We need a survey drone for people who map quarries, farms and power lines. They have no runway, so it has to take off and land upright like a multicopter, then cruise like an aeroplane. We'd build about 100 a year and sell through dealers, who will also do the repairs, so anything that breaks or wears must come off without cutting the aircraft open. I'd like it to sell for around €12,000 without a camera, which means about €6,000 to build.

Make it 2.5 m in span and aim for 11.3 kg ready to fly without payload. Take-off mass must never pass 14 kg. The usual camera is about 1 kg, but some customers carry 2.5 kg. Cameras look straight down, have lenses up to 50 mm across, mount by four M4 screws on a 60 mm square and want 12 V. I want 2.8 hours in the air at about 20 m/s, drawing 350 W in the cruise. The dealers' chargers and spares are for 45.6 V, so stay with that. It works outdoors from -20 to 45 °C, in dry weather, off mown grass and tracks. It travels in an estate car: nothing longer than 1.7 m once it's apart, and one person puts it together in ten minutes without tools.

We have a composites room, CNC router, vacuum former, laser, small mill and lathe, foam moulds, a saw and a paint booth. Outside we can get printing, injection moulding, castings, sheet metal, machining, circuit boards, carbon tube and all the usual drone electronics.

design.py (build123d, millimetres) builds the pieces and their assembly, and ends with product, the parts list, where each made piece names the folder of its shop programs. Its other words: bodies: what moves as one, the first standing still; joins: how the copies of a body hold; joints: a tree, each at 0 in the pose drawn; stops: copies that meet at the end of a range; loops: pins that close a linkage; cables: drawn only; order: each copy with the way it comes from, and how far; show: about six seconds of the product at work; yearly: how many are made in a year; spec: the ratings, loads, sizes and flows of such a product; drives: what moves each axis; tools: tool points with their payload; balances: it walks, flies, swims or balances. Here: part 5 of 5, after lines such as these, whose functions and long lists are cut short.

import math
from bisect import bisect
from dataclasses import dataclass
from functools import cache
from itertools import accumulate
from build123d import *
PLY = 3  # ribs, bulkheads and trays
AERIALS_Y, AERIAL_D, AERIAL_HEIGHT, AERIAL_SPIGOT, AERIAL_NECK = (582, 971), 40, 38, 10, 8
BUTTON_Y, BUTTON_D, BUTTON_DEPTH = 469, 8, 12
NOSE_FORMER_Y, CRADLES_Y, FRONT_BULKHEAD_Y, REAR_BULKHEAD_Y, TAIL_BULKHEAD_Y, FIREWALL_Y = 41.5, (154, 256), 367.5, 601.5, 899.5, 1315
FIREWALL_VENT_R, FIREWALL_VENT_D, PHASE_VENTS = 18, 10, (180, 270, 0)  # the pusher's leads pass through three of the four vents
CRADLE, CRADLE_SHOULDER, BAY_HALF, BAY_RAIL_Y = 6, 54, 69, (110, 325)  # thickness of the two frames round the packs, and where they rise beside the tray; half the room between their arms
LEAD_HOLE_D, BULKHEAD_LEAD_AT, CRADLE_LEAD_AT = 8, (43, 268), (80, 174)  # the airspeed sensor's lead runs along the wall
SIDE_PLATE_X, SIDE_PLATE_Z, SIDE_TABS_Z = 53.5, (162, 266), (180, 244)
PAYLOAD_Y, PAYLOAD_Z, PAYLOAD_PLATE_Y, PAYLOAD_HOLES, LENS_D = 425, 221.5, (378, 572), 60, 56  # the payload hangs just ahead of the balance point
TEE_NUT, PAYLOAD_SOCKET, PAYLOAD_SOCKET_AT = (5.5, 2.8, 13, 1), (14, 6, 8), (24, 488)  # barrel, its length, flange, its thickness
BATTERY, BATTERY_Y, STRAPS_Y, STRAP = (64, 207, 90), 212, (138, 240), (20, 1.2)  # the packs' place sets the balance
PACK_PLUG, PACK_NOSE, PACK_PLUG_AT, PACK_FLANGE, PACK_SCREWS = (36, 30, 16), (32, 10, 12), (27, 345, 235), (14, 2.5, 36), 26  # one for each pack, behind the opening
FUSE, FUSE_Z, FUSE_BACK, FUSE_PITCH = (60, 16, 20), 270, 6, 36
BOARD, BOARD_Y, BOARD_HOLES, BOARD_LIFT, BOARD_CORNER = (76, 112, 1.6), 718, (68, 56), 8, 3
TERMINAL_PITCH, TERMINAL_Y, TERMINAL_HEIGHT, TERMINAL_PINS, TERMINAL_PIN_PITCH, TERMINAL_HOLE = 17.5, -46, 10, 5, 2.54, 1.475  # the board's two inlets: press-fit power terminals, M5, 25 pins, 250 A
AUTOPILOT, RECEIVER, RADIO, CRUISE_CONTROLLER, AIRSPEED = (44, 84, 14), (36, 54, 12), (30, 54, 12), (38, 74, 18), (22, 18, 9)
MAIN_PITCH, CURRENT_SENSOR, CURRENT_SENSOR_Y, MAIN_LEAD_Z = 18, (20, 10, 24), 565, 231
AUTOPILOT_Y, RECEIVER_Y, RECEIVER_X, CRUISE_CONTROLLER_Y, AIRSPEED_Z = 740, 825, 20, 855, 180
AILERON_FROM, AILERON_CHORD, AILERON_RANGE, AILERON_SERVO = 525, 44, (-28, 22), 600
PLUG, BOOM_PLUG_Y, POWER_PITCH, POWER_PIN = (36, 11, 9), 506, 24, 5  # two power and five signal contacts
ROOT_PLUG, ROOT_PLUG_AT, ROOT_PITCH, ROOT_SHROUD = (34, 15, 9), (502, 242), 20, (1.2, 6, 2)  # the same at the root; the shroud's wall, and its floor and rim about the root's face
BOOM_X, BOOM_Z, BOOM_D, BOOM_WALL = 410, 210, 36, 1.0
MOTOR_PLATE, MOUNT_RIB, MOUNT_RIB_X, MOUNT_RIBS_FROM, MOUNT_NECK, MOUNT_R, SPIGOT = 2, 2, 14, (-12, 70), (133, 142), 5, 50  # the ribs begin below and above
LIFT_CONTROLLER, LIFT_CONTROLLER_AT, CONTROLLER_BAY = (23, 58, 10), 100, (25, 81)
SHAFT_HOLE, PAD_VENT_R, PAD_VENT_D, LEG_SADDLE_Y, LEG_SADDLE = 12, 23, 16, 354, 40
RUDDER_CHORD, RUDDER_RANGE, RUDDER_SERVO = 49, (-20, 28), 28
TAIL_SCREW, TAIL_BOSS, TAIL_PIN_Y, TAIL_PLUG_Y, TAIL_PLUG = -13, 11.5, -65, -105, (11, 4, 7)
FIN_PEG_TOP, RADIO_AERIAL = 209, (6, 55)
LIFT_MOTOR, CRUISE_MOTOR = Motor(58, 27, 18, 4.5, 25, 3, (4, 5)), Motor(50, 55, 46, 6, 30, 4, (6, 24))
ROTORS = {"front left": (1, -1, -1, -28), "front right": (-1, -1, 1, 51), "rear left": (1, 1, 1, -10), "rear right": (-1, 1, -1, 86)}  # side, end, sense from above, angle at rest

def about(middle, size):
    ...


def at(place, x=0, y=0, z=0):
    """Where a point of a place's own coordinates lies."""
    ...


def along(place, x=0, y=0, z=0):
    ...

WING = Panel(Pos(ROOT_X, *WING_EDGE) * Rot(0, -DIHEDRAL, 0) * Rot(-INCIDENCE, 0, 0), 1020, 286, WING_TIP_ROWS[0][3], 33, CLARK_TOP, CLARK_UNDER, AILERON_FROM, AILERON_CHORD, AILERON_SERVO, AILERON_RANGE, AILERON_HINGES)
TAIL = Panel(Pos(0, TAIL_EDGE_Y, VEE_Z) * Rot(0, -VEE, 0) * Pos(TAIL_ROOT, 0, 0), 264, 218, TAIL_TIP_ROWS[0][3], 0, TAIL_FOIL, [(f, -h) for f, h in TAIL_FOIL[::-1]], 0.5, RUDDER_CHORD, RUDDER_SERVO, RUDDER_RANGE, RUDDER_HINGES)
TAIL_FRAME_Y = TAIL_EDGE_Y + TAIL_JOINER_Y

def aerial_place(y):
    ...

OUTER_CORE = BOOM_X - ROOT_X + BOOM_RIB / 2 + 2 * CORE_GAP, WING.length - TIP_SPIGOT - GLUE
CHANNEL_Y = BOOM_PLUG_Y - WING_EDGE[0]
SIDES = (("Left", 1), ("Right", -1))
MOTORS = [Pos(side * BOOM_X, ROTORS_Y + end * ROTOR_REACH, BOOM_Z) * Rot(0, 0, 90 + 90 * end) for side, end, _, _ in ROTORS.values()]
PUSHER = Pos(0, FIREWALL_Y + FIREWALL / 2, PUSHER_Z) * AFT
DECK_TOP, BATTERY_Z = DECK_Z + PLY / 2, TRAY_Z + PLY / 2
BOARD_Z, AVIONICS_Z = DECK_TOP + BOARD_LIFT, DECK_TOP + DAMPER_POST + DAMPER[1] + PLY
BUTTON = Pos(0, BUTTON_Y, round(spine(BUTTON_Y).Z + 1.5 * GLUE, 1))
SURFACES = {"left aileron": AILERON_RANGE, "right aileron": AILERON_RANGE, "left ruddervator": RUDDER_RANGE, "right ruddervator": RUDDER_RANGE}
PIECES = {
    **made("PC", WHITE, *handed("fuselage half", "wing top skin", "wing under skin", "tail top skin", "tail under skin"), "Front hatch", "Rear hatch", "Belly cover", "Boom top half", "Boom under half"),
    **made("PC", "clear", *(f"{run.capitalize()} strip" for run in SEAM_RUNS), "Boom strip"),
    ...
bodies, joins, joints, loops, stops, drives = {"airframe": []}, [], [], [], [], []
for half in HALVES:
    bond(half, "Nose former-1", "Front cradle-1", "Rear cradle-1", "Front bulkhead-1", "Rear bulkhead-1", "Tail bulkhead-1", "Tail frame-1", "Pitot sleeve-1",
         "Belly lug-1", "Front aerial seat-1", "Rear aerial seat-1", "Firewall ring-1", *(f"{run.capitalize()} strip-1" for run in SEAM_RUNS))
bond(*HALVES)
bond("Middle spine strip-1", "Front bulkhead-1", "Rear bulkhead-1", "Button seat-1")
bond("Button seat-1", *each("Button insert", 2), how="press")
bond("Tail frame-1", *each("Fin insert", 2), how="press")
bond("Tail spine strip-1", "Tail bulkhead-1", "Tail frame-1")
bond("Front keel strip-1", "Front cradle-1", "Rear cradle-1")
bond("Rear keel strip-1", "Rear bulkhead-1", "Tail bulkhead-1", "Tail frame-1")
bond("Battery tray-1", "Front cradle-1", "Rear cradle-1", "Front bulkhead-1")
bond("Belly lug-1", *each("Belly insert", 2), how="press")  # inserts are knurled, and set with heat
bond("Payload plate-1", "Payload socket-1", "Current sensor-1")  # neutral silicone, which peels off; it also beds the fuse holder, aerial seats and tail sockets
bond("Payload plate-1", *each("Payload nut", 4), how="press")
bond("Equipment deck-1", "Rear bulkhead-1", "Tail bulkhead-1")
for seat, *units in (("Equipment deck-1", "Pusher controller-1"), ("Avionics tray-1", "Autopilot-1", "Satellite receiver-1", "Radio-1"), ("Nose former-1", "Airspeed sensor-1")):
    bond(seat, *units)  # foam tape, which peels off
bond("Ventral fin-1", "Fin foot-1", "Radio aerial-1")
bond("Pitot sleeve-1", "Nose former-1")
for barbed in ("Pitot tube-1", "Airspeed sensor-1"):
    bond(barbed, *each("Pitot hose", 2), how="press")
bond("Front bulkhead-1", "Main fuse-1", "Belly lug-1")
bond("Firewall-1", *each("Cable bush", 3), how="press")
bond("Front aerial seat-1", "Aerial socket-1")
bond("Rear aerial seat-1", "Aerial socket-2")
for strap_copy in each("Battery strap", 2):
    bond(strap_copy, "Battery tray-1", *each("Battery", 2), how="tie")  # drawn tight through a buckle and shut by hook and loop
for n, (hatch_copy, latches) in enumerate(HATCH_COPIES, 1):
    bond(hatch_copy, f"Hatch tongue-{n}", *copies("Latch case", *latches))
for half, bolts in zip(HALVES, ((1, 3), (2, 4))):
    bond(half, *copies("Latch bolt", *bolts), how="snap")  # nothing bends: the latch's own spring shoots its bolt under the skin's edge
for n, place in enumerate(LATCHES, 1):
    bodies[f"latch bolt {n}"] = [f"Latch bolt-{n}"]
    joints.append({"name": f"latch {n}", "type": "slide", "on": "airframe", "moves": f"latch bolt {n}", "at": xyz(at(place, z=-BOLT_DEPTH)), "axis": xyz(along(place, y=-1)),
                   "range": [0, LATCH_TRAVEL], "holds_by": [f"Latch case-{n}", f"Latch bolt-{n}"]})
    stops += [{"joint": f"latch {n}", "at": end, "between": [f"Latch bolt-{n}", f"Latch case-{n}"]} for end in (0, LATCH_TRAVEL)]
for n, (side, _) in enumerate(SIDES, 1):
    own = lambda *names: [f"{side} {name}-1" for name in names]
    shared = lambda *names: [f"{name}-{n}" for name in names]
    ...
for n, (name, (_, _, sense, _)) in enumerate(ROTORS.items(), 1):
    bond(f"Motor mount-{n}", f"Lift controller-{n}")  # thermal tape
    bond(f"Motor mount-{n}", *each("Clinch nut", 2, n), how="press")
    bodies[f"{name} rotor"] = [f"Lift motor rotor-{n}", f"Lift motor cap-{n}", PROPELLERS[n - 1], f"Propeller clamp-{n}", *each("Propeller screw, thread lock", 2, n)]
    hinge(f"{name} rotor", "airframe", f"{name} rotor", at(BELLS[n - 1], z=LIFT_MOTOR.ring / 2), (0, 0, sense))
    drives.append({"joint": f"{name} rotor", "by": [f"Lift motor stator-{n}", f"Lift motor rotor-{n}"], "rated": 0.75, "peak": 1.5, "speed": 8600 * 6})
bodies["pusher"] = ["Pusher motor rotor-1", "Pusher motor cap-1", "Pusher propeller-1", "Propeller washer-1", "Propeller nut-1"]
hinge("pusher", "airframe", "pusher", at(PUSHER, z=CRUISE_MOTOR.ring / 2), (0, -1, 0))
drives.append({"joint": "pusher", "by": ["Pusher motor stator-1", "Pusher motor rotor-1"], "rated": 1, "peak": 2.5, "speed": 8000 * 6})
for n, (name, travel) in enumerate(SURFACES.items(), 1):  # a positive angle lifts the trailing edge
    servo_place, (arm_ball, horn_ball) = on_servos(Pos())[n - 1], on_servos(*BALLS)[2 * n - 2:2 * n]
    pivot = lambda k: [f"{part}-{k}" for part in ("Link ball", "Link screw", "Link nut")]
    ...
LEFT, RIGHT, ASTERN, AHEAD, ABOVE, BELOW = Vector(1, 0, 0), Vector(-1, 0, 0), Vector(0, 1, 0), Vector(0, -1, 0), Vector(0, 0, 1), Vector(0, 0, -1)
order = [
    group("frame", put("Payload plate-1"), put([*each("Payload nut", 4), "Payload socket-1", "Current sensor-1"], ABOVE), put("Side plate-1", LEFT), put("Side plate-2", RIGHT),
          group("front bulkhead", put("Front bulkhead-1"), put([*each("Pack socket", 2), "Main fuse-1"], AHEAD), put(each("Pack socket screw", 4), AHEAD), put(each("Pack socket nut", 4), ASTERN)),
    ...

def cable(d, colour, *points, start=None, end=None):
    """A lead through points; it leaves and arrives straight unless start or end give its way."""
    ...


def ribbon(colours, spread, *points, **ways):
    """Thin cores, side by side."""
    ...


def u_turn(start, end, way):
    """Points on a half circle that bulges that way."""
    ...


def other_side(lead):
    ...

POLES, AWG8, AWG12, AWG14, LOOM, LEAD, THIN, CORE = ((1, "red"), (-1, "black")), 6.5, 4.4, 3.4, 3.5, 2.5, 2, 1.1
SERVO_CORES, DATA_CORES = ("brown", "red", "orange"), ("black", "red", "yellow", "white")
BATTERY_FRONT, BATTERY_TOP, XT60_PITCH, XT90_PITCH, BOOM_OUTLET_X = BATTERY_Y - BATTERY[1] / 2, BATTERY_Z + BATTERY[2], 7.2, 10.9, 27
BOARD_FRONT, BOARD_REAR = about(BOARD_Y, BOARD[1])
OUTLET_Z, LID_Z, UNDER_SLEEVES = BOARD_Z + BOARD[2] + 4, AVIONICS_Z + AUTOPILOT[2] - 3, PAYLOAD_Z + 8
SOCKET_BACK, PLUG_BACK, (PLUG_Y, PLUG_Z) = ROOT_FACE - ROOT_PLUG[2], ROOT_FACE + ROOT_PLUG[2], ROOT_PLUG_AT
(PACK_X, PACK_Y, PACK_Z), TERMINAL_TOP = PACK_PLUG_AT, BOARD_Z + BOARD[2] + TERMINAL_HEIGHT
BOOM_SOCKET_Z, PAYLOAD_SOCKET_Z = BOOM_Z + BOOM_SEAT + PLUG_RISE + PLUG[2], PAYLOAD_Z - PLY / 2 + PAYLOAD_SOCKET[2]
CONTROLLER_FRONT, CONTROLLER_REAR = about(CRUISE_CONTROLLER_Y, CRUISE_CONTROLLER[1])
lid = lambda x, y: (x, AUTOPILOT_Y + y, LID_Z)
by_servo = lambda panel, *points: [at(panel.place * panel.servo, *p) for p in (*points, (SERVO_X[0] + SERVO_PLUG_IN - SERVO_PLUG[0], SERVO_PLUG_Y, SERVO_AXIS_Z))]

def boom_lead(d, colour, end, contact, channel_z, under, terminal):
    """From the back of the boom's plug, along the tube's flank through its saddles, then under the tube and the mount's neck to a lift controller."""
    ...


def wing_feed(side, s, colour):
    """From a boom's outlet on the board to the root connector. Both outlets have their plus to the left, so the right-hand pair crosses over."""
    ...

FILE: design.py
left_side = [
    cable(LOOM, "grey", lid(10, -32), (10, 694, 250), (14, 600, 257), (20, 538, 255), (SIDE_PLATE_X, PLUG_Y, PLUG_Z + 5), (SOCKET_BACK, PLUG_Y, PLUG_Z), start=ABOVE, end=LEFT),
    *(cable(d, colour, (PLUG_BACK, PLUG_Y + y, PLUG_Z), (150, PLUG_Y + y, PLUG_Z), *((BOOM_X - x, BOOM_PLUG_Y + y, BOOM_SOCKET_Z + d / 2 - sag) for x, sag in ((40, 1), (14, 0.5), (0, 0))))
      for d, colour, y in ((AWG12, "red", ROOT_PITCH / 2), (AWG12, "black", -ROOT_PITCH / 2), (LEAD, "grey", -3))),
    *ribbon(SERVO_CORES, ASTERN, (PLUG_BACK, PLUG_Y + 3, PLUG_Z), (BOOM_X - 30, BOOM_PLUG_Y + 2, BOOM_SOCKET_Z + 2), (BOOM_X, BOOM_PLUG_Y + 1, BOOM_SOCKET_Z + 1.5),
            *(at(WING.place, x, CHANNEL_Y, 5.5) for x in (OUTER_CORE[0] + 5, OUTER_CORE[0] + 20, AILERON_SERVO - 60, AILERON_SERVO - 50, AILERON_SERVO - 44)),
            *by_servo(WING, (-40, -2, 6), (-38, 10, 5), (-29, 18, 4), (-20, 8, 5), (-19, -10, 6), (-11, -17.5, 5.5))),
    *(boom_lead(d, colour, end, contact + 3 * end * (d != THIN) * 0.6, *way) for end in (1, -1)
      for d, colour, contact, *way in ((AWG14, "red", POWER_PITCH / 2 - 2, -1.8, (6.5, -11.2), (6.8, -9.2)), (AWG14, "black", 2 - POWER_PITCH / 2, 0, (-6.5, -11.2), (-6.8, -9.2)),
                                       (THIN, "white", 2 * end, 2.6, (9.8, -10.4), (10, -9)))),
    *(cable(AWG14, "black", *(at(place, *p) for p in ((x, LIFT_CONTROLLER_AT - LIFT_CONTROLLER[1] / 2, -6), (x, 60, -6.5), (k * AWG14, PAD_VENT_R + 12, -9), (k * AWG14, PAD_VENT_R, -1), (k * AWG14, PAD_VENT_R, MOTOR_PLATE / 2 + LIFT_MOTOR.base + 1.5))),
            start=along(place, y=-1), end=ABOVE) for place in MOTORS[::2] for k, x in enumerate((-7.5, 6.5, 10), -1)),
    *ribbon(SERVO_CORES, ABOVE, lid(10, 22), (10, 776, 248), (8, TAIL_BULKHEAD_Y, 244), (6, 1100, 232), (5, 1160, 230), at(TAIL.place, -46, TAIL_PLUG_Y), at(TAIL.place, -36, TAIL_PLUG_Y),
          at(TAIL.place, -24, TAIL_PLUG_Y), at(TAIL.place, -TAIL_PLUG[2], TAIL_PLUG_Y), start=ABOVE),
    *ribbon(SERVO_CORES, along(TAIL.place, z=1), at(TAIL.place, TAIL_PLUG[2], TAIL_PLUG_Y), *by_servo(TAIL, (-16, -9, 7.5), (-16.5, 8, 7), (-11.5, 17, 6.5), (-4, 11, 7), (-9, -4, 7.5), (-9, -14, 6.5)),
            start=along(TAIL.place, x=1), end=along(TAIL.place, x=1)),
    cable(LOOM, "grey", (BOOM_OUTLET_X, BOARD_REAR - 8, OUTLET_Z - 1), (BOOM_OUTLET_X + 1, BOARD_REAR + 14, OUTLET_Z), (30, BOARD_REAR + 23, 204), (33, BOARD_REAR + 14, 213), (33, 768, AVIONICS_Z - 2),
          (31, 756, AVIONICS_Z + 6), (AUTOPILOT[0] / 2, 749, AVIONICS_Z + 8), start=ASTERN, end=RIGHT),
]

# Main rail, 45.6 V: each battery has its own 250 A plug. The two sockets are in series through the 175 A fuse, and feed the power board's 250 A inlets on 8 AWG, through the current sensor.
#   7 A cruising, 52 A hovering at 14 kg, 107 A in transition; 224 A for seconds, with all five motors at peak torque and full duty, which the fuse bears for minutes.
#   Each boom takes 82 A at most, by a 90 A XT90 outlet and 12 AWG through its 100 A root and boom connectors, then 14 AWG to each 60 A lift controller and 14 AWG for its three phases (41 A at peak torque).
#   The pusher's 115 A controller takes 60 A at most from an XT60 outlet, on 12 AWG, and has 12 AWG phases down the tail cone. No motor has an encoder or a brake.
#   Flight packs have no cut-off of their own: the autopilot reads the rail, and lands before they run low.
# The small rails each have a 2 A fuse on their converter's input. The two that fly the aircraft run down to 12 V on the main rail; the payload's drops out at 34.5 V.
#   5 V, 3 A, through the left loom with the voltage signal: autopilot, and from it receiver, radio, airspeed sensor, current sensor and arming button.
#   7.4 V, 5 A, through the right loom to the autopilot's servo rail: aileron servos through the root connectors, ruddervator servos through the tail connectors, each with a plug and slack at its servo.
#   12 V, 3 A, to the socket in the payload plate, which also has the autopilot's trigger and data lines.
# The autopilot sends each controller its throttle on a signal lead. The arming button and the radio's stop command cut all throttles; either pack's plug cuts the power.
# Looms and throttle leads have several cores, the main leads end in ring lugs, and the leads of motors and controllers in bullet plugs
cables = [
    *left_side, *map(other_side, left_side), *(wing_feed(side, *pole) for _, side in SIDES for pole in POLES),
    *(cable(AWG8, colour, *u_turn((x, BATTERY_FRONT, 171), (x, BATTERY_FRONT, BATTERY_TOP + 4), AHEAD), (x, STRAPS_Y[0], BATTERY_TOP + 5.5), (x, STRAPS_Y[1], BATTERY_TOP + 7), (x, PACK_Y - PACK_PLUG[1], PACK_Z),
            start=AHEAD, end=ASTERN) for _, side in SIDES for s, colour in POLES for x in [side * PACK_X + s * MAIN_PITCH / 2]),
    *(cable(AWG8, colour, *u_turn((s * (PACK_X + MAIN_PITCH / 2), PACK_Y + PACK_PLUG[1], PACK_Z), (s * FUSE_PITCH / 2, FRONT_BULKHEAD_Y + FUSE_BACK, FUSE_Z), ASTERN), start=ASTERN, end=AHEAD) for s, colour in POLES),
    *(cable(AWG8, colour, (s * (MAIN_PITCH / 2 - PACK_X), PACK_Y + PACK_PLUG[1], PACK_Z), *((-MAIN_PITCH / 2 * s, y, MAIN_LEAD_Z) for y in (436, 460, 550, 575)),
            *((-TERMINAL_PITCH / 2 * s, y, TERMINAL_TOP + z) for y, z in ((645, 7), (BOARD_Y + TERMINAL_Y, 2))), start=ASTERN, end=ASTERN) for s, colour in POLES),
    *(cable(AWG12, colour, *((-XT60_PITCH / 2 * s, y, OUTLET_Z) for y in (BOARD_REAR - 8, BOARD_REAR + 24)), (-6 * s, CONTROLLER_FRONT, OUTLET_Z - 2), start=ASTERN, end=ASTERN) for s, colour in POLES),
    *(cable(AWG12, "black", (k * 8, CONTROLLER_REAR, DECK_TOP + 13), (k * 8, 920, DECK_TOP + 16), (k * 5, 1020, 230), (k * 5, TAIL_FRAME_Y, 250), at(PUSHER * Rot(0, 0, angle), FIREWALL_VENT_R, 0, -40),
            *(at(PUSHER * Rot(0, 0, angle), FIREWALL_VENT_R, 0, z) for z in (-12, CRUISE_MOTOR.base + 1.5)), start=ASTERN) for k, angle in enumerate(PHASE_VENTS, -1)),
    cable(THIN, "white", (-AUTOPILOT[0] / 2, 730, AVIONICS_Z + 9), (-33, 735, AVIONICS_Z - 1), (-22, 760, 211), (-14, 795, 202), (-14, CONTROLLER_FRONT, OUTLET_Z - 2), start=RIGHT, end=ASTERN),
    cable(LEAD, "grey", (15, BOARD_REAR - 8, OUTLET_Z - 1), (15, BOARD_REAR + 8, OUTLET_Z), (15, BOARD_REAR + 17, 204), (15, BOARD_REAR + 8, 213), (15, BOARD_REAR - 5, 213.5), (15, 690, 213.5), (16, 600, 225),
          (16, 560, 228), (17, 530, 230), (20, 510, 240), (23, 494, 241), (PAYLOAD_SOCKET_AT[0], PAYLOAD_SOCKET_AT[1] - 4, PAYLOAD_SOCKET_Z), start=ASTERN, end=BELOW),
    cable(THIN, "white", lid(10, -12), (18, 715, 245), (24, 660, 243), (22, 600, 236), (21, 550, 229), (23, 525, 230), (25, 502, 237),
          (PAYLOAD_SOCKET_AT[0], PAYLOAD_SOCKET_AT[1] + 4, PAYLOAD_SOCKET_Z), start=ABOVE, end=BELOW),
    cable(THIN, "white", lid(-10, -12), (-18, 715, 245), (-20, 660, 244), (-MAIN_PITCH / 2, CURRENT_SENSOR_Y + CURRENT_SENSOR[1] / 2, PAYLOAD_Z + CURRENT_SENSOR[2] - 3), start=ABOVE, end=AHEAD),
    *ribbon(DATA_CORES, LEFT, lid(10, 32), (15, 788, 246), (RECEIVER_X, RECEIVER_Y - 20, AVIONICS_Z + RECEIVER[2] - 3), start=ABOVE, end=BELOW),
    *ribbon(DATA_CORES, LEFT, lid(-10, 32), (-15, 788, 246), (-RECEIVER_X, RECEIVER_Y - 20, AVIONICS_Z + RADIO[2] - 1), start=ABOVE, end=BELOW),
    *ribbon(DATA_CORES, LEFT, lid(10, -22), (10, 700, 256), (8, 600, 263), (4, 490, 262), at(BUTTON, z=-BUTTON_DEPTH), start=ABOVE, end=ABOVE),
    *ribbon(DATA_CORES, LEFT + ABOVE, lid(-10, -22), (-14, 700, 256), (-28, 600, 261), (-38, 452, 265), *((-BULKHEAD_LEAD_AT[0], y, BULKHEAD_LEAD_AT[1] - 0.5) for y in about(FRONT_BULKHEAD_Y, 4 * PLY)[::-1]),
            (-60, 338, 250), (-78, 308, 212), *((-CRADLE_LEAD_AT[0] - 0.5, y + end, CRADLE_LEAD_AT[1] - 0.5) for y in CRADLES_Y[::-1] for end in (CRADLE, -CRADLE)), (-76, 105, 172), (-66, 74, 174), (-45, 64, 180), (-18, 63, 184),
            (-7, NOSE_FORMER_Y + PLY / 2 + AIRSPEED[2], AIRSPEED_Z + 5), start=ABOVE, end=AHEAD),
    cable(THIN, "brown", (32, RECEIVER_Y - RECEIVER[1] / 2, AVIONICS_Z + 7), (30, 760, 244), (20, 660, 252), (2, 598, 256), at(aerial_place(AERIALS_Y[0]), z=-AERIAL_NECK - 6), start=AHEAD, end=ABOVE),
    cable(THIN, "brown", (RECEIVER_X, RECEIVER_Y + RECEIVER[1] / 2, AVIONICS_Z + 7), (16, TAIL_BULKHEAD_Y, 232), (2, 955, 240), at(aerial_place(AERIALS_Y[1]), z=-AERIAL_NECK - 6), start=ASTERN, end=ABOVE),
    cable(THIN, "brown", (-RECEIVER_X, RECEIVER_Y + RADIO[1] / 2, AVIONICS_Z + 5), (-16, TAIL_BULKHEAD_Y, 226), (-15, 1030, 220), (-4, 1100, 221), (0, TAIL_FRAME_Y - 12, 221), (0, TAIL_FRAME_Y, FIN_PEG_TOP), start=ASTERN, end=BELOW),
]

LIFTING = lambda turns: {f"{name} rotor": 360 * turns for name in ROTORS}
product = {
    "name": "VTOL fixed-wing drone", "yearly": 100, "balances": True,
    "pieces": PIECES, "bodies": bodies, "joins": joins, "joints": joints, "loops": loops, "stops": stops, "drives": drives,
    "tools": [{"on": "Payload plate-1", "at": [0, PAYLOAD_Y, PAYLOAD_Z - PLY / 2], "payload_kg": 2.5}],
    "cables": cables, "order": order,
    "show": [{"move": LIFTING(3), "seconds": 1.5, "steady": True},
             {"move": {**LIFTING(5), "pusher": 720}, "seconds": 1, "steady": True},
             {"move": {"pusher": 1440, "left aileron": AILERON_RANGE[1], "right aileron": AILERON_RANGE[0], "left ruddervator": RUDDER_RANGE[1], "right ruddervator": RUDDER_RANGE[0]}, "seconds": 1, "steady": True},
             {"move": {"pusher": 2160, "left aileron": AILERON_RANGE[0], "right aileron": AILERON_RANGE[1], "left ruddervator": RUDDER_RANGE[0], "right ruddervator": RUDDER_RANGE[1]}, "seconds": 1, "steady": True},
             {"move": {**LIFTING(8), "pusher": 2520, **dict.fromkeys(SURFACES, 0)}, "seconds": 1.5, "steady": True}],
    # The packs drawn therefore leave 1 kg for the payload. The full 2.5 kg flies with packs of 3.6 kg together, 180 long, with both stops slid forward; it then balances at y 462.
    "spec": {"size": [2500, None, None], "grams": 11300, "volts": 45.6, "watts": 350, "run_hours": 2.8, "use": "outdoor", "celsius": [-20, 45]},
}
